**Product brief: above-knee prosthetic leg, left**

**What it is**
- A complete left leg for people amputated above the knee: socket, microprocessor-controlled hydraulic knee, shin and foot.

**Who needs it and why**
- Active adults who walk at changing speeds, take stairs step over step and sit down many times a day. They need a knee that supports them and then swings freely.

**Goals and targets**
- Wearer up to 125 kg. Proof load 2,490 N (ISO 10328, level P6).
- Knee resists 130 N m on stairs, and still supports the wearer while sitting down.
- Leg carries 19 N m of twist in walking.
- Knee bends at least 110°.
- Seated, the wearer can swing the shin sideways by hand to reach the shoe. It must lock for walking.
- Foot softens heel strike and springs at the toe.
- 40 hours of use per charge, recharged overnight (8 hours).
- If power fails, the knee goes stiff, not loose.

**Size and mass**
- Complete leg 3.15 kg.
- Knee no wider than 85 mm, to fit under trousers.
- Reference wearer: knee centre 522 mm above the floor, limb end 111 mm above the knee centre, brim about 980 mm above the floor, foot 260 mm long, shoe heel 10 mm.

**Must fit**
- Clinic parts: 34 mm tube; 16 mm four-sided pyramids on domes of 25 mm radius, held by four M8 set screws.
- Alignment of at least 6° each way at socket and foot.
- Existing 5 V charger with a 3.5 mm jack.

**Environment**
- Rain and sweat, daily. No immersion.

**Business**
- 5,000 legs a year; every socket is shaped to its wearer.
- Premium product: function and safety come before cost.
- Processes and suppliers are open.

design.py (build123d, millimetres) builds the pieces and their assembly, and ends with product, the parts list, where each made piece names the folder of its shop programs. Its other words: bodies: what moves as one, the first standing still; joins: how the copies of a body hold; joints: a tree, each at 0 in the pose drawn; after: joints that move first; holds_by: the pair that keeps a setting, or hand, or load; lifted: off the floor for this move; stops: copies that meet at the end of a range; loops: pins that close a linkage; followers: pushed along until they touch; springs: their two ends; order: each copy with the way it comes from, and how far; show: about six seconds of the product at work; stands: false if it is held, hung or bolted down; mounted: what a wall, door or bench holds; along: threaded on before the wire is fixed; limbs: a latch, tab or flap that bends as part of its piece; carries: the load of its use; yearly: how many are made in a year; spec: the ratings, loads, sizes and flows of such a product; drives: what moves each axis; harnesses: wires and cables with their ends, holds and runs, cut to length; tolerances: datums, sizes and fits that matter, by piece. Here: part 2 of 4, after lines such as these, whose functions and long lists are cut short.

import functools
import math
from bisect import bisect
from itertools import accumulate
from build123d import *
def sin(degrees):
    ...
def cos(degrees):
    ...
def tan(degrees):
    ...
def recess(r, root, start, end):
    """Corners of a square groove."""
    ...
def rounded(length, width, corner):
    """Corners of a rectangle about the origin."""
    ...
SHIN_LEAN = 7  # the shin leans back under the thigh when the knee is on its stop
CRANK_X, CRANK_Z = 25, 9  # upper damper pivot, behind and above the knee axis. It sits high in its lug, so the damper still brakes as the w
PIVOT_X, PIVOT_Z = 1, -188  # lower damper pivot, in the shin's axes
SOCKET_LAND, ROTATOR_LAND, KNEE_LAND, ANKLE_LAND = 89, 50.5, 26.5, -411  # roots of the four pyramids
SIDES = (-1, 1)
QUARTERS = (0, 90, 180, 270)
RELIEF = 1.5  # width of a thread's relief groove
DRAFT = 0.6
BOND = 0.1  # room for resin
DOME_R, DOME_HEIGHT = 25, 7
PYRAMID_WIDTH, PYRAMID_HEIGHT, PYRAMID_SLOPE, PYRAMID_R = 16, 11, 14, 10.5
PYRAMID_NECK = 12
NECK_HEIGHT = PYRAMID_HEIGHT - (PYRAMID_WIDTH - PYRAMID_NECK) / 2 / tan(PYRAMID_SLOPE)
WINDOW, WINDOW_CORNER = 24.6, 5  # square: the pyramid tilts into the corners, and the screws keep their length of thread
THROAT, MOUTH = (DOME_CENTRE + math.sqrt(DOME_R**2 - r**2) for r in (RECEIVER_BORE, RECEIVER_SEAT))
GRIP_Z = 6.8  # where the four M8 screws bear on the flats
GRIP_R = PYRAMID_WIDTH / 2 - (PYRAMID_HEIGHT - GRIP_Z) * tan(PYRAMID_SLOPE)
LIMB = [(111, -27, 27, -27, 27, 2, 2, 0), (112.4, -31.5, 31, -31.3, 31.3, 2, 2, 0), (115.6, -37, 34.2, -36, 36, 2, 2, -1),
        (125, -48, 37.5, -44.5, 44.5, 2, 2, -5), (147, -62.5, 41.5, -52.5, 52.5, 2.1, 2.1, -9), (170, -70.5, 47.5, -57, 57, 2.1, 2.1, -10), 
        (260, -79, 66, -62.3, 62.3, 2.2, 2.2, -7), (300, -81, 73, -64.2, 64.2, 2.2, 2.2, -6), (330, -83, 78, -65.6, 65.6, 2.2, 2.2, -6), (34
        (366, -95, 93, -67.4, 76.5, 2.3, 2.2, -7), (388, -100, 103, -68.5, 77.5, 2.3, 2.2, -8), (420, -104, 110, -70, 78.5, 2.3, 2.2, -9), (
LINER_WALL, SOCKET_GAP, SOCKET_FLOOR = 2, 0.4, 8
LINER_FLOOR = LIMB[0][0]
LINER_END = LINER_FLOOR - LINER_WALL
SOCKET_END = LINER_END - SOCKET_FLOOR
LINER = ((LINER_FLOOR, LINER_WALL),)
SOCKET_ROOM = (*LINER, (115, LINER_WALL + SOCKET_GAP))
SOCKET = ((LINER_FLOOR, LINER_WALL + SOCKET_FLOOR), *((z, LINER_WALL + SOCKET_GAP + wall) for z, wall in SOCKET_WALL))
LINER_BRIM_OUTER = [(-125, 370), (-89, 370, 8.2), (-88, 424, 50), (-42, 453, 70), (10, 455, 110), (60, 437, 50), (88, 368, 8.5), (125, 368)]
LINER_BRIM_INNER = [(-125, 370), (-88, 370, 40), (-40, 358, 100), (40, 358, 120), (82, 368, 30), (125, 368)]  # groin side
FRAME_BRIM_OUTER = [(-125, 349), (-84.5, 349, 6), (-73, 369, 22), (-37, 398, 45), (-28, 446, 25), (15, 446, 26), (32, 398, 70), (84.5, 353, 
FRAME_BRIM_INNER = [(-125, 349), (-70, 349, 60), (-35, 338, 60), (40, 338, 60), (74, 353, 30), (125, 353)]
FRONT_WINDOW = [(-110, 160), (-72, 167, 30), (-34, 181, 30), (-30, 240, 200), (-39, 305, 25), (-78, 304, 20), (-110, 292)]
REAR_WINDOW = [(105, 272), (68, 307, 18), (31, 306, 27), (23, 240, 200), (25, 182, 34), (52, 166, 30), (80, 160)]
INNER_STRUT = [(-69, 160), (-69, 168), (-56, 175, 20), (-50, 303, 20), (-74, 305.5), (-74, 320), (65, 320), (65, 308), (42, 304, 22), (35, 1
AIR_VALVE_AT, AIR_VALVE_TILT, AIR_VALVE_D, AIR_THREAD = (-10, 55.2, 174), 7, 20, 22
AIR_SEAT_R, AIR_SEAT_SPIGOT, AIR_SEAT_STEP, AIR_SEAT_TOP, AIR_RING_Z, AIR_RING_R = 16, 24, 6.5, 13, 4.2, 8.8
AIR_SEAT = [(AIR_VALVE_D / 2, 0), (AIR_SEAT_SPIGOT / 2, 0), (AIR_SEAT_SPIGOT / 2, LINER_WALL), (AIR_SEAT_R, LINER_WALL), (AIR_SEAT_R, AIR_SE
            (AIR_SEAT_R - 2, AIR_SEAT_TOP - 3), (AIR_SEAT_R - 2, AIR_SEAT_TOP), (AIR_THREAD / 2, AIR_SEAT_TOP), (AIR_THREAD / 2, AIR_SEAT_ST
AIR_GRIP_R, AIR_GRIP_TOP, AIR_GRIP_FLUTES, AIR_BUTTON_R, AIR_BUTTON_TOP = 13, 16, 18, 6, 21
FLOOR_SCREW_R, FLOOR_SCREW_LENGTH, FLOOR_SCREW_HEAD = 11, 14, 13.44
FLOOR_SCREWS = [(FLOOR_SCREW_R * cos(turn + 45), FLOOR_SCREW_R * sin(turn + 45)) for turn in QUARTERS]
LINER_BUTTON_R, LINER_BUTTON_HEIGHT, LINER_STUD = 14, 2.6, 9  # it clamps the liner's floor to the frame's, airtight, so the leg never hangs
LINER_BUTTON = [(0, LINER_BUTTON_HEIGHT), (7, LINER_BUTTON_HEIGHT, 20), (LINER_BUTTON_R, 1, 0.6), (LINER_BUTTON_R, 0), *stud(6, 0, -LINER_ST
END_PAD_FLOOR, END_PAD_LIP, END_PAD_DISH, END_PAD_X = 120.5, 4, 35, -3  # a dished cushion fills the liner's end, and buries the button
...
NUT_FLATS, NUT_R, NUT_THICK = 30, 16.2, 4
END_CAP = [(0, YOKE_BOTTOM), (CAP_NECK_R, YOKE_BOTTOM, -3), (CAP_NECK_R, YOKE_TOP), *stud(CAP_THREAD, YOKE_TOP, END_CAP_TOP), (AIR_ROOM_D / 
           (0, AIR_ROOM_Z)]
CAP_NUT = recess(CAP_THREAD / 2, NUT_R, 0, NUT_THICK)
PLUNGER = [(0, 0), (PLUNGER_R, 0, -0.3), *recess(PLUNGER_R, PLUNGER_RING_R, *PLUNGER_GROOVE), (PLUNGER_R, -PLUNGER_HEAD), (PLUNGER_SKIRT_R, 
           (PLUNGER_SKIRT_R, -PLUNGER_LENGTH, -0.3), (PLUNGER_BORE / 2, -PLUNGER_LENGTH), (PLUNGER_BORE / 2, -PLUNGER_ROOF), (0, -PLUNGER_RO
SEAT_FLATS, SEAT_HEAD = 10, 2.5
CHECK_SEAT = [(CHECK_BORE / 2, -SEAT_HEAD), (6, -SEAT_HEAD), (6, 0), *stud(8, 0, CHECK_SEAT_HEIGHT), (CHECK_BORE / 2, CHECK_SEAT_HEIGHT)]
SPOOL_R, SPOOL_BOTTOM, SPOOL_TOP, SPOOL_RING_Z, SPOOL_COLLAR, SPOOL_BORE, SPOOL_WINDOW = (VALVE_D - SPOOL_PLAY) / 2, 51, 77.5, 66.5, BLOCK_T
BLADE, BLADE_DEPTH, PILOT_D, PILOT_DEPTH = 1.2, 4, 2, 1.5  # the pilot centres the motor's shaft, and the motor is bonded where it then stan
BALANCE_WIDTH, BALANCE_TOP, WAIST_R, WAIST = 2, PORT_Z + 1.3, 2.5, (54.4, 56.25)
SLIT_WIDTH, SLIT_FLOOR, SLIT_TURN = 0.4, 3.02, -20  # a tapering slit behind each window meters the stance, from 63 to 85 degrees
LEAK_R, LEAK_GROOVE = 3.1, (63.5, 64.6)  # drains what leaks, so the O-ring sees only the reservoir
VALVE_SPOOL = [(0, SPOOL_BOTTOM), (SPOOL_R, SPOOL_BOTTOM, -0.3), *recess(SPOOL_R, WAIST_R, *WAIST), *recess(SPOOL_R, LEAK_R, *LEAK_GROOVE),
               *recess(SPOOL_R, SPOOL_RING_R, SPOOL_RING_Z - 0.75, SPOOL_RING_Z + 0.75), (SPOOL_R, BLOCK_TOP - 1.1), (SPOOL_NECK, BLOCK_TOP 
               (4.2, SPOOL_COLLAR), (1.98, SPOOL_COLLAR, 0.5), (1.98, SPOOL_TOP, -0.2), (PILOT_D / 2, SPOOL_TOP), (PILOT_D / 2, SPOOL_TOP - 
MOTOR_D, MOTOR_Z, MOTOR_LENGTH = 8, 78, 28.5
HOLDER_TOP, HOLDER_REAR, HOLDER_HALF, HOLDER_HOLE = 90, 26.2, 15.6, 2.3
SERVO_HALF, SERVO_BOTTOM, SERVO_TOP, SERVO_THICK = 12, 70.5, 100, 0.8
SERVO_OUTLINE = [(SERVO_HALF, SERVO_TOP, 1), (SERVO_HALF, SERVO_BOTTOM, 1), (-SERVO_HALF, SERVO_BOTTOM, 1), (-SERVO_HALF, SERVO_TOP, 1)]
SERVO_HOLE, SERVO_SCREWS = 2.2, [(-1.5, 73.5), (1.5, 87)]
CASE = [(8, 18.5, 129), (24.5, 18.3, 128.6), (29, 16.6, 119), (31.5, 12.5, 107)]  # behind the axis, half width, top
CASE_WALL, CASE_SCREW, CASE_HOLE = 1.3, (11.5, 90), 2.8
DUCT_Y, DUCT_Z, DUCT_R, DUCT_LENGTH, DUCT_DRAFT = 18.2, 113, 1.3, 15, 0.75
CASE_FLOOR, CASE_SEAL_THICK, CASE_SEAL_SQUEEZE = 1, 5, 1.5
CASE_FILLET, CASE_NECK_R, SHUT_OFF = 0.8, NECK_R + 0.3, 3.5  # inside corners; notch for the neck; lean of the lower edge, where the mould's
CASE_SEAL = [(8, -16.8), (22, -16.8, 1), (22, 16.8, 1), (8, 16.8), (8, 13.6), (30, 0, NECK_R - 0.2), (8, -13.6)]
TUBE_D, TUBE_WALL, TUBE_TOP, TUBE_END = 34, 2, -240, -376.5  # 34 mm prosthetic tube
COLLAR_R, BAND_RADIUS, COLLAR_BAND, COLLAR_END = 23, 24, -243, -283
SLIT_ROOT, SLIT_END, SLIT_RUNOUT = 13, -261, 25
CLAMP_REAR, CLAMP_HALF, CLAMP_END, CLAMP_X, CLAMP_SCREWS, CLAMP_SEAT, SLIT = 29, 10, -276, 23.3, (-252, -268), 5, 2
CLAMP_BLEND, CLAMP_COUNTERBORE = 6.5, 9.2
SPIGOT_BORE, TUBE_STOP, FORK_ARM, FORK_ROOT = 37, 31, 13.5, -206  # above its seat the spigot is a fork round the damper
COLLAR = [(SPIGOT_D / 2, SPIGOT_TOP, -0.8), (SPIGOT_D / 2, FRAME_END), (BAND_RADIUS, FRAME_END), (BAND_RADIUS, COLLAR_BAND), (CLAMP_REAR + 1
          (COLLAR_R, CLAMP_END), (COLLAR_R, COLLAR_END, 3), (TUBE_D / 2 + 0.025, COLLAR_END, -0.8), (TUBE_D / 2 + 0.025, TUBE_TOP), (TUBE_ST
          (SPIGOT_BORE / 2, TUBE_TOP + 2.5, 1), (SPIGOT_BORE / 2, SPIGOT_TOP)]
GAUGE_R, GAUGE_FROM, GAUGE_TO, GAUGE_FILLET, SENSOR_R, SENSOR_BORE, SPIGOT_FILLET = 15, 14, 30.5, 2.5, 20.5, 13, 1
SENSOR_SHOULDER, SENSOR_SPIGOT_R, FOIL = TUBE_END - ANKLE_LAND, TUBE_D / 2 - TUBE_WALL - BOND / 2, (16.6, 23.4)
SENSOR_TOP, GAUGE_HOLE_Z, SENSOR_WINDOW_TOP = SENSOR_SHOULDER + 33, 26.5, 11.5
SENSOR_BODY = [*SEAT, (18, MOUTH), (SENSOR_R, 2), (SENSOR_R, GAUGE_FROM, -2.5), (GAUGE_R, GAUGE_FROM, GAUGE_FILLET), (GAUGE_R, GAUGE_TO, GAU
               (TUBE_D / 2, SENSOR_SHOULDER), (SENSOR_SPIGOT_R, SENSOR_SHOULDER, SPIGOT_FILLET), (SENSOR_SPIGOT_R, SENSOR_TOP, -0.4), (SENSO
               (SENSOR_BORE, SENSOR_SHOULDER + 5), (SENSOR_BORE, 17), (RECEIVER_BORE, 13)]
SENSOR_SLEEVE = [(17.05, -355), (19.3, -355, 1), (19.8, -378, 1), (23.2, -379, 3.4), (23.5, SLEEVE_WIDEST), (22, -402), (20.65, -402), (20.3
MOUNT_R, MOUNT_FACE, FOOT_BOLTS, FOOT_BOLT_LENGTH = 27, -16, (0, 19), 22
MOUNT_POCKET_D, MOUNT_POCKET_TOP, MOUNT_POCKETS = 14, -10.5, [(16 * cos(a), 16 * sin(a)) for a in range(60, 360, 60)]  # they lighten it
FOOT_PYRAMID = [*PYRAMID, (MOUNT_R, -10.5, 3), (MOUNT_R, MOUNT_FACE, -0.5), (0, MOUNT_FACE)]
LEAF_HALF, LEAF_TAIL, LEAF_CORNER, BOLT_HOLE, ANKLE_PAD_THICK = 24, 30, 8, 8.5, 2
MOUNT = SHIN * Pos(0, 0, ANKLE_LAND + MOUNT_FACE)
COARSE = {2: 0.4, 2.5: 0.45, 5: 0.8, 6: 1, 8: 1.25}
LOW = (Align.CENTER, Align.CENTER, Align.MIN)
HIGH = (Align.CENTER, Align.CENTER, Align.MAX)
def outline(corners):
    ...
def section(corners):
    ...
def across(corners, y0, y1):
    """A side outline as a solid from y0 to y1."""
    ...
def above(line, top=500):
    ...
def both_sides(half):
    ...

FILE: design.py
def block(x0, x1, y0, y1, z0, z1):
    return Solid.make_box(abs(x1 - x0), abs(y1 - y0), abs(z1 - z0), Plane((min(x0, x1), min(y0, y1), min(z0, z1))))


def ring(row, count):
    """Points at even steps round one row, as (first axis, across, station)."""
    station, a0, a1, b0, b1, n0, n1, mid = row
    fine = []
    for k in range(721):
        c, s = cos(k / 2), sin(k / 2)
        n, reach = (n1, a1 - mid) if c > 0 else (n0, mid - a0)
        r = (abs(c) ** n + abs(s) ** n) ** (-1 / n)
        fine.append(complex(mid + reach * r * c, (b0 + b1) / 2 + (b1 - b0) / 2 * r * s))
    run = [0, *accumulate(abs(b - a) for a, b in zip(fine, fine[1:]))]
    spots = [(bisect(run, s := run[-1] * k / count) - 1, s) for k in range(count)]
    points = [fine[i] + (fine[i + 1] - fine[i]) * (s - run[i]) / (run[i + 1] - run[i]) for i, s in spots]
    return [Vector(p.real, p.imag, station) for p in points]


def even(rows, count):
    """Rows at even steps, on curves that pass through the given ones and never overshoot them."""
    steps = [math.hypot(b[0] - a[0], max(abs(v - u) for u, v in zip(a[1:5], b[1:5]))) ** 0.6 for a, b in zip(rows, rows[1:])]
    rates = [[(v - u) / h for u, v in zip(a, b)] for a, b, h in zip(rows, rows[1:], steps)]
    slopes = [rates[0], *([2 * p * q / (p + q) if p * q > 0 else 0 for p, q in zip(a, b)] for a, b in zip(rates, rates[1:])), rates[-1]]
    out = []
    for i in range(count):
        s, k = i * sum(steps) / (count - 1), 0
        while k < len(steps) - 1 and s > steps[k]:
            s, k = s - steps[k], k + 1
        t, h = s / steps[k], steps[k]
        out.append([(1 + 2 * t) * (1 - t) ** 2 * a + t * (1 - t) ** 2 * h * p + t * t * (3 - 2 * t) * b + t * t * (t - 1) * h * q
                    for a, b, p, q in zip(rows[k], rows[k + 1], slopes[k], slopes[k + 1])])
    return out


def lofted(rings):
    return Solid.make_loft([Wire([Edge.make_spline(points, periodic=True, parameters=list(range(len(points) + 1)))]) for points in rings])


def skin(rows, stations=24, count=40):
    return lofted([ring(row, count) for row in even(rows, stations)])


def hole(at, along, d, depth, **more):
    """A drilled hole, its depth to the end of the full diameter; more: tap and tap_depth, ream or countersink."""
    return {"at": list(at), "along": list(Vector(along).normalized()), "d": d, "depth": depth, **more}


def tapped(at, along, size, depth, tap_depth):
    return hole(at, along, round(size - COARSE[size] + (0.05 if size == 8 else 0), 2), depth, tap=size, tap_depth=tap_depth)


def drilled(holes):
    """What drills, reamers and taps take away."""
    cuts = []
    for h in holes:
        r, plane = h.get("ream", h["d"]) / 2, Plane(h["at"], z_dir=h["along"])
        cuts.append(plane * Solid.revolve(section([(0, 0), (r, 0), (r, h["depth"]), (0, h["depth"] + r / tan(59))]), 360, Axis.Z))
        if "countersink" in h:
            cuts.append(Solid.make_cone(h["countersink"] / 2, 0, h["countersink"] / 2, plane))
        if "tap" in h:
            cuts.append(Solid.make_cylinder(h["tap"] / 2, h["tap_depth"], plane))
    return cuts


def grub_place(turn, length):
    """The outer end of an alignment screw whose tip bears on a pyramid's flat."""
    return Rot(0, 0, turn) * Pos(GRIP_R, 0, GRIP_Z) * Rot(0, 90 + PYRAMID_SLOPE, 0) * Pos(0, 0, length)


def receiver_holes(place=Pos()):
    planes = [Plane(place * grub_place(turn, 17)) for turn in QUARTERS]
    return [tapped(p.origin, -p.z_dir, 8, 18.5, 16.5) for p in planes]


def pyramid_flats():
    wedge = across([(PYRAMID_NECK / 2, 0), (DOME_R, 0), (DOME_R, PYRAMID_HEIGHT), (PYRAMID_WIDTH / 2, PYRAMID_HEIGHT), (PYRAMID_NECK / 2, NECK_HEIGHT)], -DOME_R, DOME_R)
    return [Rot(0, 0, turn) * wedge for turn in QUARTERS]


def receiver_window(width, top):
    return Solid.extrude(Pos(0, 0, MOUTH) * outline(rounded(width, width, WINDOW_CORNER)), (0, 0, top - MOUTH))


def sideways(side, y, x=0, z=0):
    """A place on one side of the leg, with its z pointing outward."""
    return Pos(x, side * y, z) * Rot(-90 * side, 0, 0)


# ================================================================ socket
def thickness(layer, z):
    k = bisect([height for height, _ in layer], z, 1)
    if k == len(layer):
        return layer[-1][1]
    (z0, t0), (z1, t1) = layer[k - 1:k + 1]
    return t0 + (t1 - t0) * (z - z0) / (z1 - z0)


def limb_rings():
    """The model's rings; each side has its own width from the middle plane."""
    return [[Vector(p.X, p.Y * (y1 / -y0 if p.Y > 0 else 1), z) for p in ring((z, x0, x1, y0, -y0, *rest), 28)] for z, x0, x1, y0, y1, *rest in even(LIMB, 48)]


@functools.cache
def limb(layer=((LINER_FLOOR, 0),)):
    """The limb model with a layer over it."""
    rings = limb_rings()
    grown = [[p + Vector(p.X / 120, p.Y / 120, -1) * layer[0][1] for p in rings[0]]]
    for under, here, over in zip(rings, rings[1:], rings[2:] + [None]):
        ups = [(over[k] - p).normalized() + (p - under[k]).normalized() if over else Vector(0, 0, 1) for k, p in enumerate(here)]
        grown.append([p + (here[(k + 1) % len(here)] - here[k - 1]).cross(ups[k]).normalized() * thickness(layer, p.Z) for k, p in enumerate(here)])
    return lofted(grown)


AIR_VALVE = Pos(AIR_VALVE_AT) * Rot(-90 - AIR_VALVE_TILT, 0, 0)


def brim(outer, inner):
    """All that lies above the trim lines of the two sides."""
    return across(above(outer), -100, 0) + across(above(inner), 0, 100)


def liner_model():
    return limb().split(-Plane(AIR_VALVE))


def air_valve_hole(d):
    return hole((AIR_VALVE * Pos(0, 0, AIR_BUTTON_TOP)).position, -Plane(AIR_VALVE).z_dir, d, AIR_BUTTON_TOP + 1)


LINER_HOLES = [air_valve_hole(AIR_SEAT_SPIGOT), hole((0, 0, LINER_END - 1), (0, 0, 1), 6.2, LINER_WALL + 2)]


def make_inner_socket():
    # The brim flares away from groin, seat and hip crease. Its edge is buffed to a half round, and is drawn square
    with BuildPart() as socket:
        add(limb(LINER))
        split(bisect_by=-Plane(AIR_VALVE).offset(LINER_WALL))
        add(brim(LINER_BRIM_OUTER, LINER_BRIM_INNER), mode=Mode.SUBTRACT)
        add(liner_model(), mode=Mode.SUBTRACT)
        add(drilled(LINER_HOLES), mode=Mode.SUBTRACT)
    return socket.part


def socket_body():
    """The outside of the frame with its brim and windows, before it is hollowed."""
    with BuildPart() as body:
        add(limb(SOCKET))
        add(brim(FRAME_BRIM_OUTER, FRAME_BRIM_INNER), mode=Mode.SUBTRACT)
        for window in (FRONT_WINDOW, REAR_WINDOW):
            add(across(window, -100, 100) - across(INNER_STRUT, 0, 100), mode=Mode.SUBTRACT)
    return body.part


SOCKET_HOLES = [*(hole((x, y, LINER_END), (0, 0, -1), 6.4, SOCKET_FLOOR + 1, countersink=FLOOR_SCREW_HEAD + 0.2) for x, y in FLOOR_SCREWS),
                tapped((0, 0, SOCKET_END), (0, 0, 1), 6, SOCKET_FLOOR + 4, SOCKET_FLOOR + 2), air_valve_hole(2 * AIR_SEAT_R + 2)]


def make_socket_frame():
    with BuildPart() as frame:
        add(socket_body())
        add(limb(SOCKET_ROOM), mode=Mode.SUBTRACT)
        add(drilled(SOCKET_HOLES), mode=Mode.SUBTRACT)
    return frame.part


def turned(corners):
    with BuildPart() as piece:
        revolve(section(corners), Axis.Z)
    return piece.part


BUTTON_HOLES = [hole((side * 6, 0, LINER_BUTTON_HEIGHT), (0, 0, -1), 2, 1.2) for side in SIDES]  # for a pin spanner


def make_liner_button():
    with BuildPart() as button:
        revolve(section(LINER_BUTTON), Axis.Z)
        add(drilled(BUTTON_HOLES), mode=Mode.SUBTRACT)
    return button.part


def make_end_pad():
    with BuildPart() as piece:
        add(lofted([points for points in limb_rings() if points[0].Z < END_PAD_FLOOR]))
        extrude(piece.faces().sort_by(Axis.Z)[-1], END_PAD_LIP)
        with Locations((END_PAD_X, 0, END_PAD_FLOOR)):
            add(turned([(0, END_PAD_LIP), (END_PAD_DISH, END_PAD_LIP), (END_PAD_DISH / 2, 0, 100), (0, 0)]), mode=Mode.SUBTRACT)
        with Locations((0, 0, LINER_FLOOR)):
            add(turned([*LINER_BUTTON[:4], (0, 0)]), mode=Mode.SUBTRACT)
    return piece.part


def make_valve_seat():
    return turned(AIR_SEAT)


def make_air_valve():
    with BuildPart() as valve:
        r = AIR_VALVE_D / 2 - 0.05
        revolve(section([(1, 0), (r, 0, 0.3), *recess(r, AIR_RING_R, AIR_RING_Z - 1, AIR_RING_Z + 1), (r, AIR_SEAT_STEP + RELIEF), (AIR_THREAD / 2, AIR_SEAT_STEP + RELIEF, -0.6),
                         (AIR_THREAD / 2, AIR_SEAT_TOP), (AIR_GRIP_R, AIR_SEAT_TOP), (AIR_GRIP_R, AIR_GRIP_TOP, -0.5), (AIR_BUTTON_R, AIR_GRIP_TOP), (AIR_BUTTON_R, AIR_BUTTON_TOP, 2.5),
                         (0, AIR_BUTTON_TOP), (0, AIR_SEAT_TOP), (1, AIR_SEAT_TOP)]), Axis.Z)
        with Locations((0, 0, AIR_SEAT_TOP)), PolarLocations(AIR_GRIP_R + 0.4, AIR_GRIP_FLUTES):
            Cylinder(1.2, AIR_GRIP_TOP - AIR_SEAT_TOP, align=LOW, mode=Mode.SUBTRACT)
    return valve.part


# ================================================================ adapters
def pyramid_piece(corners, holes=()):
    with BuildPart() as piece:
        revolve(section(corners), Axis.Z)
        add(pyramid_flats() + drilled(holes), mode=Mode.SUBTRACT)
    return piece.part


ADAPTER_HOLES = [*(tapped((x, y, ADAPTER_BACK), (0, 0, 1), 6, 9.1, 7.6) for x, y in FLOOR_SCREWS),
                 *(hole((x, y, ADAPTER_BACK), (0, 0, 1), d, depth) for x, y, d, depth in ADAPTER_POCKETS)]


def make_socket_adapter():
    return pyramid_piece(SOCKET_ADAPTER, ADAPTER_HOLES)


POST_HOLES = [hole((*POST_PIN_AT[:2], POST_FACE), (0, 0, 1), POST_PIN_D, -POST_FACE)]


def make_knee_pyramid():
    with BuildPart() as piece:
        add(pyramid_piece(KNEE_PYRAMID, POST_HOLES))
        with BuildSketch(Plane.XY.offset(POST_FACE)):  # only the rim bears
            Circle(POST_HOLLOW_R)
            Circle(POST_D / 2 + 0.1, mode=Mode.SUBTRACT)
        extrude(amount=POST_HOLLOW, mode=Mode.SUBTRACT)
    return piece.part


DOUBLE_HOLES = receiver_holes() + receiver_holes(Pos(0, 0, DOUBLE_SPAN) * Rot(180, 0, 0))


def make_double_adapter():
    with BuildPart() as adapter:
        revolve(section(DOUBLE_ADAPTER), Axis.Z)
        Box(2 * DOUBLE_FACET, 2 * DOUBLE_FACET, 4 * DOUBLE_SPAN, rotation=(0, 0, 45), mode=Mode.INTERSECT)  # oval facets between the screws
        add(receiver_window(WINDOW, DOUBLE_SPAN - MOUTH), mode=Mode.SUBTRACT)
        add(drilled(DOUBLE_HOLES), mode=Mode.SUBTRACT)
    return adapter.part


BAR_SLOT = both_sides([(BAR_SLOT_WIDTH / 2, DOG_TO, DOG_CORNER), (BAR_SLOT_WIDTH / 2, BAR_FROM - LOCK_TRAVEL, BAR_SLOT_CORNER)])


def stem_window(size):
    with BuildPart() as window:
        with BuildSketch(Plane.XZ.offset(-CORE_R)), Locations((0, BAR_Z)):
            SlotOverall(*size)
        extrude(amount=-2 * BOWL_R)
    return window.part

def make_rotator_top():
    with BuildPart() as top:
        add(pyramid_piece(ROTATOR_TOP))
        extrude(Pos(0, 0, ROTOR_FACE) * outline(BAR_SLOT), BAR_SLOT_DEPTH, mode=Mode.SUBTRACT)
        add(Pos(0, 0, KNEE_LAND - ROTATOR_LAND) * stem_window(STEM_WINDOW), mode=Mode.SUBTRACT)
    return top.part


RING_HOLES = [hole((side * 20.5 * cos(45), side * 20.5 * sin(45), RING_BOTTOM), (0, 0, 1), 1.5, 1) for side in SIDES]  # for a pin spanner


def make_rotator_ring():
    with BuildPart() as piece:
        revolve(section(ROTATOR_RING), Axis.Z)
        add(drilled(RING_HOLES), mode=Mode.SUBTRACT)
    return piece.part


LOCK_NOTCH = both_sides([(BAR_SLOT_WIDTH / 2, TRACK_R - 5), (BAR_SLOT_WIDTH / 2, FLANGE_R + 4)])


def make_rotator_core():
    with BuildPart() as core:
        revolve(section(ROTATOR_CORE), Axis.Z)
        add(receiver_window(WINDOW, FLANGE_Z), mode=Mode.SUBTRACT)
        extrude(Pos(0, 0, FLANGE_Z) * outline(LOCK_NOTCH), CORE_TOP - FLANGE_Z, mode=Mode.SUBTRACT)
        add(drilled(receiver_holes()), mode=Mode.SUBTRACT)
    return core.part


BOWL_HOLES = [hole(p.origin, -p.z_dir, KEY_HOLE, 5.5) for p in (Plane(grub_place(turn, 19)) for turn in (0, 270))]  # turning the bowl brings these to each screw


def bowl_moulding():
    with BuildPart() as bowl:
        revolve(section(ROTATOR_BOWL), Axis.Z)
        add(stem_window(BOWL_WINDOW), mode=Mode.SUBTRACT)
    return bowl.part


def make_rotator_bowl():
    with BuildPart() as bowl:
        add(bowl_moulding())
        add(drilled(BOWL_HOLES), mode=Mode.SUBTRACT)
    return bowl.part


def make_thrust_disc():
    with BuildPart() as disc:
        with BuildSketch():
            Circle(DISC_R)
            add(outline(both_sides([(DISC_SLOT / 2, BOWL_R), (DISC_SLOT / 2, DISC_SLOT_ROOT, 1)])), mode=Mode.SUBTRACT)
        extrude(amount=DISC_THICK)
    return disc.part


def bar_fork(mouth, root, width=BAR_FORK):
    """A round-ended slot along the lock bar."""
    r = math.copysign(width / 2, root - mouth)
    return [(r, mouth), (r, root - r), (-r, root - r, 0, -width / 2), (-r, mouth)]


BAR_FORKS = [bar_fork(BAR_FROM - 2, LOCK_SPRING_SEAT + 0.8), bar_fork(DOG_TO + 2, TONGUE_FROM)]


def make_lock_bar():
    with BuildPart() as bar:
        extrude(Pos(0, 0, -DOG_DEPTH) * outline(both_sides(LOCK_BAR)), DOG_DEPTH + BAR_THICK)
        add(block(-BAR_WIDTH, BAR_WIDTH, 0, DOG_FROM, -DOG_DEPTH, 0), mode=Mode.SUBTRACT)
        for fork in BAR_FORKS:
            extrude(outline(fork), BAR_THICK, mode=Mode.SUBTRACT)
    return bar.part


def make_release_button():
    with BuildPart() as button:
        with BuildSketch(Plane.XZ.offset(-BUTTON_BACK)), Locations((0, BUTTON_Z)):
            RectangleRounded(BUTTON_WIDTH, BUTTON_HEIGHT, 2)
        extrude(amount=-BUTTON_THICK)
        fillet(button.edges().group_by(Axis.Y)[-1], 0.8)
        with BuildSketch(Plane.XZ.offset(-BUTTON_BACK)), Locations((0, BAR_Z)):
            Rectangle(*STEM)
        extrude(amount=BUTTON_BACK - DOG_TO, taper=DRAFT)
        with Locations((0, DOG_TO, BAR_Z)):  # its tongue is bonded into the lock bar
            Box(BAR_FORK - BOND, 2.8, 1.8, align=(Align.CENTER, Align.MAX, Align.CENTER))
    return button.part


def bowl_form(top):
    return turned([(0, BOWL_SKIN[0][1]), *BOWL_SKIN[:2], (BOWL_R, BOWL_TOP), (BOWL_R, top), (0, top)])


def make_button_bezel():
    with BuildPart() as bezel:
        with BuildSketch(Plane.XZ.offset(-BUTTON_BACK - 0.5)), Locations((0, BUTTON_Z)):
            RectangleRounded(BUTTON_WIDTH + 2 * BEZEL_WALL, BUTTON_HEIGHT + 2 * BEZEL_WALL, 2 + BEZEL_WALL)
        extrude(amount=LOCK_TRAVEL + 4.5, taper=-1)
        with BuildSketch(Plane.XZ.offset(-BUTTON_BACK - 0.5)), Locations((0, BUTTON_Z)):
            RectangleRounded(BUTTON_WIDTH + 0.8, BUTTON_HEIGHT + 0.8, 2.4)
        extrude(amount=LOCK_TRAVEL + 4.5, taper=1, mode=Mode.SUBTRACT)
        add(bowl_form(BOWL_TOP), mode=Mode.SUBTRACT)
    return bezel.part


# ================================================================ knee head and axle
def head_outline():
    """The extruded section: barrel, rear lug, stock for the dome, and stop nose."""
    def leaned(x, z):
        return x * cos(SHIN_LEAN - STOP_GIVE) - z * sin(SHIN_LEAN - STOP_GIVE), x * sin(SHIN_LEAN - STOP_GIVE) + z * cos(SHIN_LEAN - STOP_GIVE)
    nose = leaned(-NOSE_REACH, LAND_Z)
    return [(0, -BARREL_R), (BARREL_R * cos(28), -BARREL_R * sin(28), 0, -BARREL_R), (19.4, LUG_BOTTOM, 5), (LUG_REACH, LUG_BOTTOM, LUG_R),
            (LUG_REACH, LUG_TOP, LUG_R), (23.2, LUG_TOP, 2), (19.2, HEAD_TOP + 0.8), (-19.2, HEAD_TOP + 0.8), (nose[0], 12.6, 9), (*nose, 0.5),
            (*leaned(-17.9, LAND_Z), 1.5), leaned(-BARREL_R * cos(10), BARREL_R * sin(10)), (0, -BARREL_R, 0, -BARREL_R)]


def cam_point(angle, radius):
    return CAM_CENTRE[0] + radius * cos(angle), CAM_CENTRE[1] + radius * sin(angle)


def head_step(end, side):
    return [(end * 45, side * FORK_HALF), (end * STEP_X, side * FORK_HALF, STEP_CORNER), (end * STEP_X, side * 32)]


HEAD_HOLES = [hole((*POST_PIN_AT[:2], HEAD_TOP), (0, 0, -1), POST_PIN_D, HEAD_TOP - POST_PIN_AT[2] + POST_PIN_LENGTH)]
CAM_CUTS = [((CAM_FROM, 270, CAM_TO), CAM_RUNOUT), ((CAM_START, 205, CAM_FROM + 3), CAM_START_RUNOUT)]


def make_knee_head():
    with BuildPart() as head:
        add(across(head_outline(), -HEAD_HALF, HEAD_HALF))
        revolve(section(HEAD_DOME), Axis.Z, mode=Mode.INTERSECT)
        for end in SIDES:
            for side in SIDES:
                extrude(outline([*head_step(end, side), (end * 45, side * 32)]), 30, both=True, mode=Mode.SUBTRACT)
        with BuildSketch(Plane.XZ.offset(-FORK_GAP / 2)):  # the fork's gap runs on as the eccentric track
            for angles, runout in CAM_CUTS:
                SlotArc(Edge.make_three_point_arc(*(cam_point(a, CAM_R + runout) for a in angles)), 2 * runout)
        extrude(amount=FORK_GAP, mode=Mode.SUBTRACT)
        with Locations(sideways(1, 0)):
            Cylinder(HEAD_BORE / 2, 2 * HEAD_HALF, mode=Mode.SUBTRACT)
        with Locations(*(sideways(side, BEARING_Y) for side in SIDES)):
            Cylinder((BEARING_D - PRESS) / 2, HEAD_HALF, align=LOW, mode=Mode.SUBTRACT)
        with Locations(*(sideways(side, HEAD_HALF) for side in SIDES)):
            Cone(BEARING_D / 2, BEARING_D / 2 + 0.4, 0.4, align=HIGH, mode=Mode.SUBTRACT)
        with Locations(sideways(1, 0, CRANK_X, CRANK_Z)):
            Cylinder((UPPER_PIN_D - PRESS) / 2, 2 * HEAD_HALF, mode=Mode.SUBTRACT)
        add(drilled(HEAD_HOLES), mode=Mode.SUBTRACT)
    return head.part


AXLE_HOLES = [hole((-AXLE_D / 2 - 0.2, 0, LEAD_Y), (1, 0, 0), LEAD_HOLE, 5)]


def make_knee_axle():
    with BuildPart() as axle:
        revolve(section(AXLE), Axis.Z)
        with Locations(*(Rot(flip, 0, 0) * Pos(0, 0, AXLE_HALF) for flip in (0, 180))):
            Cylinder(AXLE_THREAD / 2, AXLE_TAPPED, align=HIGH, mode=Mode.SUBTRACT)
        add(drilled(AXLE_HOLES), mode=Mode.SUBTRACT)  # for the cell's leads
    return axle.part


def make_grommet():
    return turned(GROMMET)


CAP_HOLES = [hole((side * LID_HOLE_R, 0, LID_THICK), (0, 0, -1), 1.8, 1) for side in SIDES]  # for a pin spanner


def make_axle_cap():
    with BuildPart() as cap:
        revolve(section(AXLE_CAP), Axis.Z)
        add(drilled(CAP_HOLES), mode=Mode.SUBTRACT)
    return cap.part


def teardrop():
    """Round the axle, with a hollow blend into the tail on each side."""
    big, small = CAP_R + TAIL_BLEND, TAIL_R + TAIL_BLEND
    x = (big**2 - small**2 + TAIL_X**2) / (2 * TAIL_X)
    y = math.sqrt(big**2 - x**2)
    cap, tail = (x * CAP_R / big, y * CAP_R / big), (TAIL_X + (x - TAIL_X) * TAIL_R / small, y * TAIL_R / small)
    return [(CAP_R, 0), (*cap, 0, -CAP_R), (*tail, 0, TAIL_BLEND), (TAIL_X - TAIL_R, 0, 0, -TAIL_R), (tail[0], -tail[1], 0, -TAIL_R), (cap[0], -cap[1], 0, TAIL_BLEND), (CAP_R, 0, 0, -CAP_R)]


INSERT_HOLES = [hole((0, side * CAP_R, LEAD_Y), (0, -side, 0), LEAD_CHANNEL, 4) for side in SIDES]


def make_axle_insert():
    with BuildPart() as insert:
        extrude(Pos(0, 0, CHEEK_Y) * outline(teardrop()), TAIL_Y - CHEEK_Y)
        chamfer(insert.edges().group_by(Axis.Z)[-1], 0.5)
        with Locations((0, 0, LID_Y)):
            Cylinder(CAP_SEAT, TAIL_Y, align=LOW, mode=Mode.SUBTRACT)  # seat of the cap
        with Locations((0, 0, SLEEVE_Y)):
            Cylinder((SLEEVE_HOLE - BOND) / 2, CHEEK_Y - SLEEVE_Y, align=LOW)
        with Locations((TAIL_X, 0, PEG_Y)):
            Cylinder((PEG_HOLE - BOND) / 2, CHEEK_Y - PEG_Y, align=LOW)  # keeps it from turning
        Cylinder((AXLE_D - PRESS) / 2, TAIL_Y, align=LOW, mode=Mode.SUBTRACT)
        add(drilled(INSERT_HOLES), mode=Mode.SUBTRACT)
    return insert.part


def tube(outer, inner, length):
    with BuildPart() as piece:
        with BuildSketch():
            Circle(outer / 2)
            Circle(inner / 2, mode=Mode.SUBTRACT)
        extrude(amount=length)
    return piece.part


def make_thrust_washer():
    return tube(WASHER_D, WASHER_BORE, WASHER_THICK)


def make_upper_pin():
    return turned(UPPER_PIN)


# ================================================================ knee frame
@functools.cache
def frame_body():
    """The outside of the casting, before it is hollowed and trimmed."""
    with BuildPart() as body:
        add(skin(FRAME))
        with Locations((0, 0, FRAME_END)):
            Cylinder(BAND_RADIUS - 0.3, STOCK, align=HIGH)
        for side in SIDES:  # seats for the inserts
            extrude(sideways(side, CHEEK_Y + STOCK) * outline(teardrop()), -4.5, taper=-8)
            with Locations(sideways(side, PIVOT_PAD_Y + STOCK, PIVOT_X, PIVOT_Z)):
                Cone(PIVOT_FLANGE_R + 2, PIVOT_FLANGE_R, 3.5, align=HIGH)
    return body.part


def cheek(side):
    """The thick wall round one end of the axle, with a channel for the cell's leads."""
    with BuildPart() as wall:
        extrude(Plane.YZ * outline([(side * y, *rest) for y, *rest in (*CHEEK, (40, CHEEK[-1][1]), (40, CHEEK[0][1]))]), 60, both=True)
        add(across(above([(-70, STOP_TOP), (STOP_REAR, STOP_TOP), (-8, 24)], 50), -50, 50), mode=Mode.SUBTRACT)  # room for the top cover
        add(block(-LEAD_CHANNEL / 2, LEAD_CHANNEL / 2, 0, side * (LEAD_Y + LEAD_CHANNEL / 2 - 0.4), -CHEEK_R - 10, 0), mode=Mode.SUBTRACT)
    return wall.part


@functools.cache
def frame_room():
    """The inside of the casting."""
    with BuildPart() as room:
        add(skin(FRAME_ROOM))
        with Locations((0, 0, SPIGOT_SEAT)):
            Cylinder(SPIGOT_D / 2 - STOCK, SPIGOT_SEAT - FRAME_END + 12, align=HIGH)
        for side in SIDES:
            add(cheek(side), mode=Mode.SUBTRACT)
            with Locations(sideways(side, PIVOT_BOSS_Y, PIVOT_X, PIVOT_Z)):
                Cone(PIVOT_HOLE / 2 + 3, PIVOT_HOLE / 2 + 12, 8, align=LOW, mode=Mode.SUBTRACT)
        add(across(BRIDGE, -CHEEK_Y, CHEEK_Y), mode=Mode.SUBTRACT)
        add(block(STOP_FRONT, STOP_REAR, -LAND_HALF, LAND_HALF, STOP_TOP, LAND_Z + STOCK), mode=Mode.SUBTRACT)
        with BuildSketch(*CUSHIONS):
            RectangleRounded(CUSHION_LENGTH + CUSHION_ROOM, CUSHION_WIDTH + CUSHION_ROOM, 1)
        extrude(amount=PAD_THICK)
        with Locations(sideways(1, 0)):
            Cylinder(SLEEVE_HOLE / 2 - 2 * STOCK, 2 * CHEEK_Y + 20)
    return room.part


def frame_trim():
    return Rot(0, SHIN_LEAN, 0) * across(above(FRAME_EDGE, 60), -50, 50)


def frame_casting():
    with BuildPart() as frame:
        add(frame_body())
        add(frame_trim(), mode=Mode.SUBTRACT)
        add(frame_room(), mode=Mode.SUBTRACT)
    return frame.part


FRAME_HOLES = [*(hole((TAIL_X, side * CHEEK_Y, 0), (0, -side, 0), PEG_HOLE, CHEEK_Y - PEG_Y + 0.3) for side in SIDES), hole((DRAIN_X, 0, DRAIN_Z), (1, 0, 0), DRAIN_D, 7),
               *(tapped(p.origin, -p.z_dir, 2.5, 9.5, 7.5) for p in (Plane(Rot(0, SHIN_LEAN, 0) * Pos(COVER_SCREW_X, side * COVER_SCREW_Y, EAR_TOP)) for side in SIDES))]
CHEEK_FRONT = STOP_REAR + 0.3


def make_knee_frame():
    with BuildPart() as frame:
        add(frame_casting())
        add(block(-30, 30, -30, 30, FRAME_END - 5, FRAME_END), mode=Mode.SUBTRACT)
        with Locations((0, 0, FRAME_END)):
            Cylinder((SPIGOT_D + BOND) / 2, SPIGOT_SEAT - FRAME_END + 1, align=LOW, mode=Mode.SUBTRACT)
        add(block(CHEEK_FRONT, 30, -CHEEK_INSIDE, CHEEK_INSIDE, -30, 30), mode=Mode.SUBTRACT)  # faces that back the thrust washers
        add(block(STOP_FRONT, STOP_REAR, -LAND_HALF, LAND_HALF, LAND_Z, LAND_Z + STOCK), mode=Mode.SUBTRACT)
        for side in SIDES:
            add(block(-30, 30, side * CHEEK_Y, side * 40, -30, 30), mode=Mode.SUBTRACT)
            with Locations(sideways(side, PIVOT_PAD_Y, PIVOT_X, PIVOT_Z)):
                Cylinder(PIVOT_SPOT / 2, 5, align=LOW, mode=Mode.SUBTRACT)
        for x, z, d in ((0, 0, SLEEVE_HOLE), (PIVOT_X, PIVOT_Z, PIVOT_HOLE)):
            with Locations(sideways(1, 0, x, z)):
                Cylinder(d / 2, 3 * CHEEK_Y, mode=Mode.SUBTRACT)
        with Locations(Pos(STOP_FRONT, 0, SLIDER_Z) * Rot(0, 90, 0)):
            Cylinder(SLIDER_D / 2, STOP_REAR - STOP_FRONT, align=LOW, mode=Mode.SUBTRACT)
        add(drilled(FRAME_HOLES), mode=Mode.SUBTRACT)
    return frame.part


def make_pivot_insert():
    return turned(PIVOT_INSERT)


def make_lower_pin():
    with BuildPart() as pin:
        revolve(section(LOWER_PIN), Axis.Z)
        with Locations(*(Rot(flip, 0, 0) * Pos(0, 0, LOWER_PIN_HALF) for flip in (0, 180))):
            Cylinder(4, LOWER_PIN_TAPPED, align=HIGH, mode=Mode.SUBTRACT)
    return pin.part


def pad(corners, thick):
    with BuildPart() as piece:
        extrude(outline(corners), thick)
    return piece.part


def make_flexion_pad():
    return pad(STOP_PAD, PAD_THICK)


def make_extension_pad():
    return pad(rounded(CUSHION_LENGTH, CUSHION_WIDTH, 1), PAD_THICK)


def make_rattle_pad():
    return pad(RATTLE_PAD, RATTLE_THICK)


def make_cell_pad():
    with BuildPart() as piece:
        Cylinder(CELL_PAD_D / 2, CELL_PAD_THICK, align=LOW)
    return piece.part


def make_angle_slider():
    return turned(ANGLE_SLIDER)


def ear_pins():
    return [Solid.make_cylinder(COVER_HOLE / 2, 40, Plane((side * COVER_SCREW_Y, STOP_TOP, -EAR_HOLE_AT), z_dir=(0, 1, 0))) for side in SIDES]


def make_board_tray():
    with BuildPart() as tray:
        half, ears = MAIN_HALF + 0.3 + TRAY_WALL, COVER_SCREW_Y + EAR_HALF
        extrude(outline(both_sides([(BULKHEAD_HALF, BULKHEAD_TOP, 1), (BULKHEAD_HALF, TRAY_TOP + 3), (ears, TRAY_TOP), (ears, STOP_TOP), (half, 3, 2), (half, MAIN_BOTTOM, 1)])), TRAY_WALL)
        ear = [(STOP_TOP, 0), (TRAY_TOP, 0), (TRAY_TOP - EAR_LENGTH * tan(SHIN_LEAN), -EAR_LENGTH), (STOP_TOP + EAR_LENGTH * tan(DRAFT), -EAR_LENGTH)]
        for side in SIDES:
            extrude(Plane.YZ.offset(side * COVER_SCREW_Y) * outline(ear), EAR_HALF, both=True)
        add(ear_pins(), mode=Mode.SUBTRACT)
        with Locations(*((side * (half - TRAY_WALL / 2), MAIN_BOTTOM / 2, TRAY_WALL) for side in SIDES)):
            Box(TRAY_WALL, -MAIN_BOTTOM - 4, 1.7, align=LOW)  # rims that locate the board
        with Locations((0, MAIN_BOTTOM + 1.5, TRAY_WALL)):
            Box(2 * MAIN_HALF - 4, 1, STANDOFF - TRAY_WALL, align=LOW)  # rest under the plugs
        with Locations(*MAIN_HOLES):
            Cylinder(STANDOFF_R, STANDOFF, align=LOW)
            Cone(SUNK_HEAD / 2 + 0.1, SUNK_HEAD / 2 - 1.5, 1.6, align=LOW, mode=Mode.SUBTRACT)
            Hole(MAIN_HOLE / 2)
        with BuildSketch(), Locations(*ALERT_PLACES):  # seats of beeper and vibrator, open for their leads
            Circle(ALERT_D / 2 + 1.1)
            Rectangle(4, ALERT_D, align=(Align.CENTER, Align.MAX), mode=Mode.SUBTRACT)
        extrude(amount=TRAY_WALL - ALERT_THICK)
        with Locations(*ALERT_PLACES):
            Hole(ALERT_D / 2 + BOND)
    return tray.part


def make_main_board():
    with BuildPart() as board:
        extrude(outline(MAIN_BOARD), MAIN_THICK)
        with Locations(*MAIN_HOLES):
            Hole(MAIN_HOLE / 2)
    return board.part


def cover_band(front, half, z0, z1):
    """A drafted prism that follows the inside of the frame's rim."""
    return lofted([ring((z, front + less, -front - less, less - half, half - less, 3, 3, 0), 40) for z, less in ((z0, 0), (z1, abs(z1 - z0) * tan(2 * DRAFT)))])


def cover_room():
    return cover_band(-42, 28, RIM_Z - COVER_LIP, COVER[-1][0] - COVER_WALL)


COVER_SCREWS = [(COVER_SCREW_X, side * COVER_SCREW_Y) for side in SIDES]


def make_top_cover():
    with BuildPart() as cover:
        add(skin(COVER, 8))
        add(cover_band(-43.5, 29.5, RIM_Z + 0.5, RIM_Z - COVER_LIP))
        add(cover_band(-42.3, 28.3, RIM_Z - 2 * COVER_LIP, RIM_Z), mode=Mode.SUBTRACT)
        add(cover_room(), mode=Mode.SUBTRACT)
        add(across(DRIP_EDGE, -DRIP_HALF, DRIP_HALF))
        with Locations(*COVER_SCREWS):
            add(turned([(0, EAR_TOP), (COVER_BOSS_R - 0.3, EAR_TOP), (COVER_BOSS_R, COVER[-1][0] - 1), (0, COVER[-1][0] - 1)]))
            add(turned([(0, EAR_TOP), (COVER_HOLE / 2 + 0.1, EAR_TOP), (COVER_HOLE / 2, RIM_Z), (COVER_HOLE / 2, COVER_SEAT), (COVER_COUNTERBORE / 2, COVER_SEAT),
                        (COVER_COUNTERBORE / 2 + 0.05, COVER[-1][0]), (0, COVER[-1][0])]), mode=Mode.SUBTRACT)
        with BuildSketch(Plane.XY.offset(RIM_Z)) as notch:
            add(outline(COVER_NOTCH[::-1]))
        extrude(notch.sketch, 6, taper=-2 * DRAFT, mode=Mode.SUBTRACT)
        extrude(notch.sketch, -6, mode=Mode.SUBTRACT)
        with Locations((PORT_X, 0, RIM_Z)):
            Cylinder(PORT_D / 2, 10, align=LOW, mode=Mode.SUBTRACT)
        with Locations(*ANCHORS):
            Hole(ANCHOR_D / 2)
    return cover.part


def make_port_flap():
    with BuildPart() as flap:
        extrude(outline(PORT_FLAP), FLAP_THICK)
        fillet(flap.edges().group_by(Axis.Z)[-1], 0.5)
        with Locations((PORT_X, 0)):
            add(turned(FLAP_PLUG))
        with Locations(*ANCHORS):
            add(turned(FLAP_ANCHOR))
    return flap.part


# ================================================================ damper
# Bending: lower chamber > flexion valve > reservoir > rear check valve > gallery > upper chamber.
# Overload: lower chamber > relief valve > reservoir.
# Straightening: upper chamber > gallery > extension valve > reservoir > floor check valve > lower chamber.
def valve_at(side, z):
    return Vector(VALVE_X, side * VALVE_Y, z)


FEED_WAYS = {-1: -valve_at(-1, 0).normalized(), 1: (Vector(GALLERY_X, 0, 0) - valve_at(1, 0)).normalized()}  # from each valve toward what feeds it
CROSS_WAYS = [(valve_at(-1, PORT_Z), FEED_WAYS[-1], 11), (valve_at(1, PORT_Z), FEED_WAYS[1], 10.5), *((valve_at(side, RETURN_Z), -valve_at(side, 0).normalized(), 13) for side in SIDES)]
PLUGS = [*(Plane(at - way * PLUG_OUT, z_dir=-way).location for at, way, _ in CROSS_WAYS), Pos(GALLERY_X, 0, BLOCK_BOTTOM) * Rot(180, 0, 0)]
TOP_PORT_WAY = Vector(cos(TOP_PORT_DIP), 0, -sin(TOP_PORT_DIP))

CYLINDER_HOLES = [
    hole((GALLERY_X, 0, BLOCK_BOTTOM), (0, 0, 1), 4.2, GALLERY_STEP - BLOCK_BOTTOM),
    hole((GALLERY_X, 0, GALLERY_STEP), (0, 0, 1), 3.8, GALLERY_TOP - GALLERY_STEP),
    hole(Vector(BORE / 2, 0, TOP_PORT_Z) - TOP_PORT_WAY * 2, TOP_PORT_WAY, TOP_PORT_D, 8),
    hole((BLOCK_REAR, 0, RETURN_Z), (-1, 0, 0), CHECK_POCKET, BLOCK_REAR - CHECK_SEAT_X - (CHECK_POCKET - CHECK_BORE) / 2 / tan(59), tap=8, pitch=1, tap_depth=FILL_PLUG_LENGTH + 3),
    hole((BLOCK_REAR, 0, RETURN_Z), (-1, 0, 0), CHECK_BORE, 19),
    *(hole(at - way * (PLUG_OUT + 1.5), way, PASSAGE, PLUG_OUT + 1.5 + reach) for at, way, reach in CROSS_WAYS),
    *(hole((place * Pos(0, 0, 1.5)).position, -Plane(place).z_dir, PLUG_D - 0.2, PLUG_LENGTH + 1.5, ream=PLUG_D) for place in PLUGS),
    *(hole(valve_at(side, BLOCK_TOP), (0, 0, -1), PASSAGE, BLOCK_TOP - RETURN_Z + 1) for side in SIDES),
    *(hole(valve_at(side, BLOCK_TOP), (0, 0, -1), VALVE_D - 0.2, BLOCK_TOP - SPOOL_BOTTOM + 1.5, ream=VALVE_D) for side in SIDES),
    *(hole((0, side * OUTLET_Y, FLOOR), (0, 0, -1), PASSAGE, OUTLET_DEPTH) for side in SIDES),
    hole((SAFETY_X, 0, FLOOR), (0, 0, -1), PASSAGE, FLOOR - RESERVOIR_TOP),
    hole((SAFETY_X, 0, FLOOR), (0, 0, -1), SAFETY_D - 0.2, SAFETY_LENGTH, ream=SAFETY_D),
    *(tapped((RIB_REAR, y, z), (-1, 0, 0), 2, 4.25, 3.6) for y, z in SERVO_SCREWS),
    *(tapped((CASE_SCREW[0], side * BODY_R, CASE_SCREW[1]), (0, -side, 0), 2.5, 6.5, 5.5) for side in SIDES)]


def motor_bay(side):
    return [(side * RIB_HALF, CYL_TOP + 3), (side * RIB_HALF, BLOCK_TOP, BAY_CORNER), (side * 22, BLOCK_TOP)]


def make_cylinder():
    with BuildPart() as cylinder:
        extrude(outline(CYLINDER_SECTION), CYL_TOP)
        revolve(section(CYLINDER), Axis.Z, mode=Mode.INTERSECT)
        for side in SIDES:  # bays for the motors, beside the gallery's rib
            extrude(Plane.YZ.offset(BAY_X) * outline([*motor_bay(side), (side * 22, CYL_TOP + 3)]), SWING_R, mode=Mode.SUBTRACT)
        add(block(RIB_REAR, SWING_R, -BODY_R, BODY_R, BLOCK_TOP, CYL_TOP), mode=Mode.SUBTRACT)
        with Locations((0, 0, RESERVOIR_TOP)):
            Cylinder(4, CHECK_TAPPED, align=LOW, mode=Mode.SUBTRACT)
        for cut in drilled(CYLINDER_HOLES):
            add(cut, mode=Mode.SUBTRACT)
        with Locations(*(valve_at(side, BLOCK_TOP) for side in SIDES)):
            Cone(VALVE_D / 2, VALVE_MOUTH_R, LEAD_IN, align=HIGH, mode=Mode.SUBTRACT)
    return cylinder.part


def make_rod_guide():
    with BuildPart() as guide:
        revolve(section(ROD_GUIDE), Axis.Z)
        with BuildSketch(Plane.XY.offset(GUIDE_FLANGE + 1)):
            Circle(NECK_R)
            add(outline(GUIDE_HEXAGON), mode=Mode.SUBTRACT)
        extrude(amount=GUIDE_TOP - GUIDE_FLANGE, mode=Mode.SUBTRACT)
    return guide.part


def make_seal_ring():
    return turned(SEAL_RING)


def make_piston():
    return turned(PISTON)


def make_piston_rod():
    return turned(PISTON_ROD)


EYE_HOLES = [tapped((0, -EYE_DROP, 0), (0, 1, 0), 6, EYE_DROP - 0.5, EYE_DROP - 2)]


def make_rod_eye():
    with BuildPart() as eye:
        extrude(outline(ROD_EYE), EYE_WIDTH / 2, both=True)
        Hole(EYE_BORE / 2)
        add(drilled(EYE_HOLES), mode=Mode.SUBTRACT)
    return eye.part


END_CAP_HOLES = [hole((0, 0, AIR_ROOM_Z), (0, 0, -1), 2.5, AIR_ROOM_Z - YOKE_BOTTOM + 1)]  # it lets the plunger breathe


def make_end_cap():
    with BuildPart() as cap:
        revolve(section(END_CAP), Axis.Z)
        for side in SIDES:
            add(block(-NECK_R, NECK_R, side * YOKE_HALF, side * BODY_R, YOKE_BOTTOM, YOKE_TOP), mode=Mode.SUBTRACT)
        with Locations(sideways(1, 0)):
            Cylinder(LOWER_PIN_D / 2 + 1, 2 * BODY_R, mode=Mode.SUBTRACT)
        add(drilled(END_CAP_HOLES), mode=Mode.SUBTRACT)
    return cap.part


def make_cap_nut():
    with BuildPart() as nut:
        revolve(section(CAP_NUT), Axis.Z)
        with BuildSketch():
            RegularPolygon(NUT_FLATS / 2, 6, major_radius=False)
        extrude(amount=NUT_THICK, mode=Mode.INTERSECT)
    return nut.part


def make_plunger():
    return turned(PLUNGER)


def make_check_seat():
    with BuildPart() as seat:
        revolve(section(CHECK_SEAT), Axis.Z)
        with BuildSketch():
            RegularPolygon(SEAT_FLATS / 2, 6, major_radius=False)
        extrude(amount=2 * CHECK_SEAT_HEIGHT, both=True, mode=Mode.INTERSECT)
    return seat.part


SPOOL_HOLES = [hole((0, 0, SPOOL_BOTTOM), (0, 0, 1), SPOOL_BORE, LEAK_GROOVE[1] + 0.2 - SPOOL_BOTTOM), hole((VALVE_D / 2 + 0.2, 0, PORT_Z), (-1, 0, 0), SPOOL_WINDOW, VALVE_D + 0.5),
               hole((VALVE_D / 2, 0, sum(LEAK_GROOVE) / 2), (-1, 0, 0), 1, 2.5)]
BALANCE_SLOT = (sum(WAIST) / 2 + 0.2, BALANCE_TOP - BALANCE_WIDTH / 2)


def make_valve_spool():
    with BuildPart() as spool:
        revolve(section(VALVE_SPOOL), Axis.Z)
        add(drilled(SPOOL_HOLES), mode=Mode.SUBTRACT)
        for turn in (0, 180):
            with BuildSketch(Plane(Rot(0, 0, turn) * Plane.XZ.offset(WAIST_R).location)), Locations((0, sum(BALANCE_SLOT) / 2)):
                SlotCenterToCenter(BALANCE_SLOT[1] - BALANCE_SLOT[0], BALANCE_WIDTH, 90)
            extrude(amount=VALVE_D, mode=Mode.SUBTRACT)
            add(Rot(0, 0, turn + SLIT_TURN) * block(SLIT_FLOOR, VALVE_D, -VALVE_D, VALVE_D, PORT_Z - SLIT_WIDTH / 2, PORT_Z + SLIT_WIDTH / 2), mode=Mode.SUBTRACT)
        with Locations((0, 0, SPOOL_TOP)):
            Box(VALVE_D, BLADE, BLADE_DEPTH, align=HIGH, mode=Mode.SUBTRACT)  # takes the flats of the motor's shaft
    return spool.part


def make_motor_holder():
    half = [(RIB_REAR, RIB_HALF + 0.7), (BAY_X + 0.1, RIB_HALF + 0.7, 3), (BAY_X + 0.1, HOLDER_HALF, 5), (HOLDER_REAR, HOLDER_HALF, 5)]
    with BuildPart() as holder:
        with BuildSketch(Plane.XY.offset(MOTOR_Z)) as parting:
            add(outline([*reversed(half), *((x, -y, *r) for x, y, *r in half)]))
        for end in (BLOCK_TOP, HOLDER_TOP):
            extrude(parting.sketch, end - MOTOR_Z, taper=DRAFT)
        extrude(Plane.YZ * outline(both_sides([(RIB_HALF + BAY_CORNER + 1.5, BLOCK_TOP), (RIB_HALF + BAY_CORNER + 1.5, SPOOL_COLLAR + 0.2)])), RIB_REAR, mode=Mode.SUBTRACT)  # clears the rib's root
        with Locations(*(valve_at(side, 0) for side in SIDES)):  # the spool's collar, its magnet, the motor
            add(turned([(0, BLOCK_TOP), (4.4, BLOCK_TOP), (4.4, SPOOL_COLLAR + 0.2), (3.7, SPOOL_COLLAR + 0.2), (3.6, MOTOR_Z), (MOTOR_D / 2 + 0.2, MOTOR_Z),
                        (MOTOR_D / 2 + 0.32, HOLDER_TOP), (0, HOLDER_TOP)]), mode=Mode.SUBTRACT)
        add(drilled([hole((HOLDER_REAR, y, z), (-1, 0, 0), HOLDER_HOLE, 2) for y, z in SERVO_SCREWS]), mode=Mode.SUBTRACT)
    return holder.part


def make_servo_board():
    with BuildPart() as board:
        extrude(outline(SERVO_OUTLINE), SERVO_THICK)
        with Locations(*SERVO_SCREWS):
            Hole(SERVO_HOLE / 2)
    return board.part


def case_form(wall):
    """The servo case's outside, or with a wall the room inside it."""
    floor, lean = BLOCK_TOP - CASE_FLOOR + wall, DRAFT if wall else SHUT_OFF
    rows = [(x - wall * back, half - wall, top - wall * drop) for (x, half, top), back, drop in zip(CASE, (1, 0.7, 0.9, 1), (1, 1, 0.7, 0.5))]
    with BuildPart() as form:
        loft([Plane.YZ.offset(x) * outline(both_sides([(half, top, 4.5 - wall), (half, BLOCK_TOP - 5 - wall)])) for x, half, top in rows], ruled=True)
        split(bisect_by=Plane((BLOCK_REAR, 0, floor), z_dir=(-sin(lean), 0, cos(lean))))
        if wall:
            corners = form.edges().filter_by(lambda edge: edge.bounding_box().size.X < 0.01 or edge.center().Z < floor + wall)
            fillet(corners.filter_by(lambda edge: edge.center().X > CASE[0][0]), CASE_FILLET)
        with BuildSketch(Plane.YZ.offset(rows[0][0])), Locations((DUCT_Y - DUCT_R, DUCT_Z)):  # duct for the servo lead: a groove, which the cylinder's side closes
            SlotCenterToCenter(2 * DUCT_R, 2 * (DUCT_R + CASE_WALL - wall))
        extrude(amount=DUCT_LENGTH, taper=DUCT_DRAFT)
    return form.part


CASE_SEAT = CASE[0][1] - 0.03


def make_servo_case():
    with BuildPart() as case:
        add(case_form(0))
        add(case_form(CASE_WALL), mode=Mode.SUBTRACT)
        side = [(0, BODY_R + 0.4), (BLOCK_REAR + 0.1, BODY_R + 0.1, BLOCK_CORNER)]
        extrude(outline([*side, *((x, -y, *r) for x, y, *r in reversed(side))]), BLOCK_TOP + 0.5 + CASE_FILLET, mode=Mode.SUBTRACT)
        Cylinder(CASE_NECK_R, CYL_TOP, align=LOW, mode=Mode.SUBTRACT)
        with Locations(sideways(1, 0, *CASE_SCREW)):
            Cylinder(CASE_HOLE / 2, 3 * BODY_R, mode=Mode.SUBTRACT)
    return case.part


def make_case_seal():
    return pad(CASE_SEAL, CASE_SEAL_THICK)


# ================================================================ clamp and pylon
def clamp_outline():
    y = CLAMP_HALF + CLAMP_BLEND
    x, share = math.sqrt((COLLAR_R + CLAMP_BLEND) ** 2 - y**2), COLLAR_R / (COLLAR_R + CLAMP_BLEND)
    return [(-COLLAR_R, 0), (x * share, -y * share, 0, -COLLAR_R), (x, -CLAMP_HALF, 0, CLAMP_BLEND), (CLAMP_REAR, -CLAMP_HALF, 3), (CLAMP_REAR, CLAMP_HALF, 3), (x, CLAMP_HALF),
            (x * share, y * share, 0, CLAMP_BLEND), (-COLLAR_R, 0, 0, -COLLAR_R)]


def spigot_gap(end):
    return [(PIVOT_X + end * FORK_ARM, SPIGOT_TOP + 2), (PIVOT_X + end * FORK_ARM, FORK_ROOT, 7), (end * 30, FORK_ROOT)]


def make_clamp_collar():
    with BuildPart() as collar:
        extrude(Pos(0, 0, COLLAR_END) * outline(clamp_outline()), COLLAR_BAND - COLLAR_END)
        with Locations((0, 0, COLLAR_BAND)):
            Cylinder(SWING_R, SPIGOT_TOP - COLLAR_BAND, align=LOW)
        revolve(section(COLLAR), Axis.Z, mode=Mode.INTERSECT)
        for end in SIDES:
            extrude(section([*spigot_gap(end), (end * 30, SPIGOT_TOP + 2)]), SPIGOT_D, both=True, mode=Mode.SUBTRACT)
        with Locations(sideways(1, 0, PIVOT_X, PIVOT_Z)):
            Cylinder(PIVOT_HOLE / 2, 2 * SPIGOT_D, mode=Mode.SUBTRACT)
        with BuildSketch(Plane.XZ):
            SlotCenterPoint((SLIT_ROOT + SLIT_RUNOUT, COLLAR_END), (SLIT_ROOT + SLIT_RUNOUT, SLIT_END), 2 * SLIT_RUNOUT)
        extrude(amount=SLIT / 2, both=True, mode=Mode.SUBTRACT)
        for z in CLAMP_SCREWS:
            with Locations(sideways(1, 0, CLAMP_X, z)):
                Cylinder(2.5, 2 * COLLAR_R, mode=Mode.SUBTRACT)
                Cylinder(2.75, COLLAR_R, align=LOW, mode=Mode.SUBTRACT)
            with Locations(sideways(1, CLAMP_SEAT, CLAMP_X, z)):
                Cylinder(CLAMP_COUNTERBORE / 2, COLLAR_R, align=LOW, mode=Mode.SUBTRACT)
    return collar.part


PYLON_TUBE = [(TUBE_D / 2 - TUBE_WALL, 0, -SPIGOT_FILLET + 0.2), (TUBE_D / 2, 0), (TUBE_D / 2, TUBE_TOP - TUBE_END), (TUBE_D / 2 - TUBE_WALL, TUBE_TOP - TUBE_END)]


def make_pylon_tube():
    return turned(PYLON_TUBE)


SENSOR_HOLES = [*receiver_holes(), hole((0, GAUGE_R, GAUGE_HOLE_Z), (0, -1, 0), LEAD_HOLE, 4)]  # the lead passes on the neutral axis


def make_sensor_body():
    with BuildPart() as body:
        revolve(section(SENSOR_BODY), Axis.Z)
        add(receiver_window(WINDOW, SENSOR_WINDOW_TOP), mode=Mode.SUBTRACT)
        add(drilled(SENSOR_HOLES), mode=Mode.SUBTRACT)
    return body.part


def make_sensor_sleeve():
    return turned(SENSOR_SLEEVE)


def make_gauge_foil():
    with BuildPart() as foil:
        revolve(Rot(0, 0, -25) * section(recess(GAUGE_R, GAUGE_R + 0.3, *FOIL)), Axis.Z, 230)
        add(block(-3, 3, GAUGE_R + 0.01, GAUGE_R + 3.6, FOIL[0], 18))  # potted terminals
    return foil.part


# ================================================================ foot
MOUNT_HOLES = [tapped((x, 0, MOUNT_FACE), (0, 0, 1), 8, depth, depth - 2) for x, depth in zip(FOOT_BOLTS, (12, 16))]


def make_foot_pyramid():
    with BuildPart() as mount:
        add(pyramid_piece(FOOT_PYRAMID, MOUNT_HOLES))
        with BuildSketch(Plane.XY.offset(MOUNT_FACE)), Locations(*MOUNT_POCKETS):
            Circle(MOUNT_POCKET_D / 2)
        extrude(amount=MOUNT_POCKET_TOP - MOUNT_FACE, mode=Mode.SUBTRACT)
    return mount.part


def leaf_holes(under, thick):
    return [hole((MOUNT * Pos(x, 0, -under)).position, -Plane(MOUNT).z_dir, BOLT_HOLE, thick + 1) for x in FOOT_BOLTS]
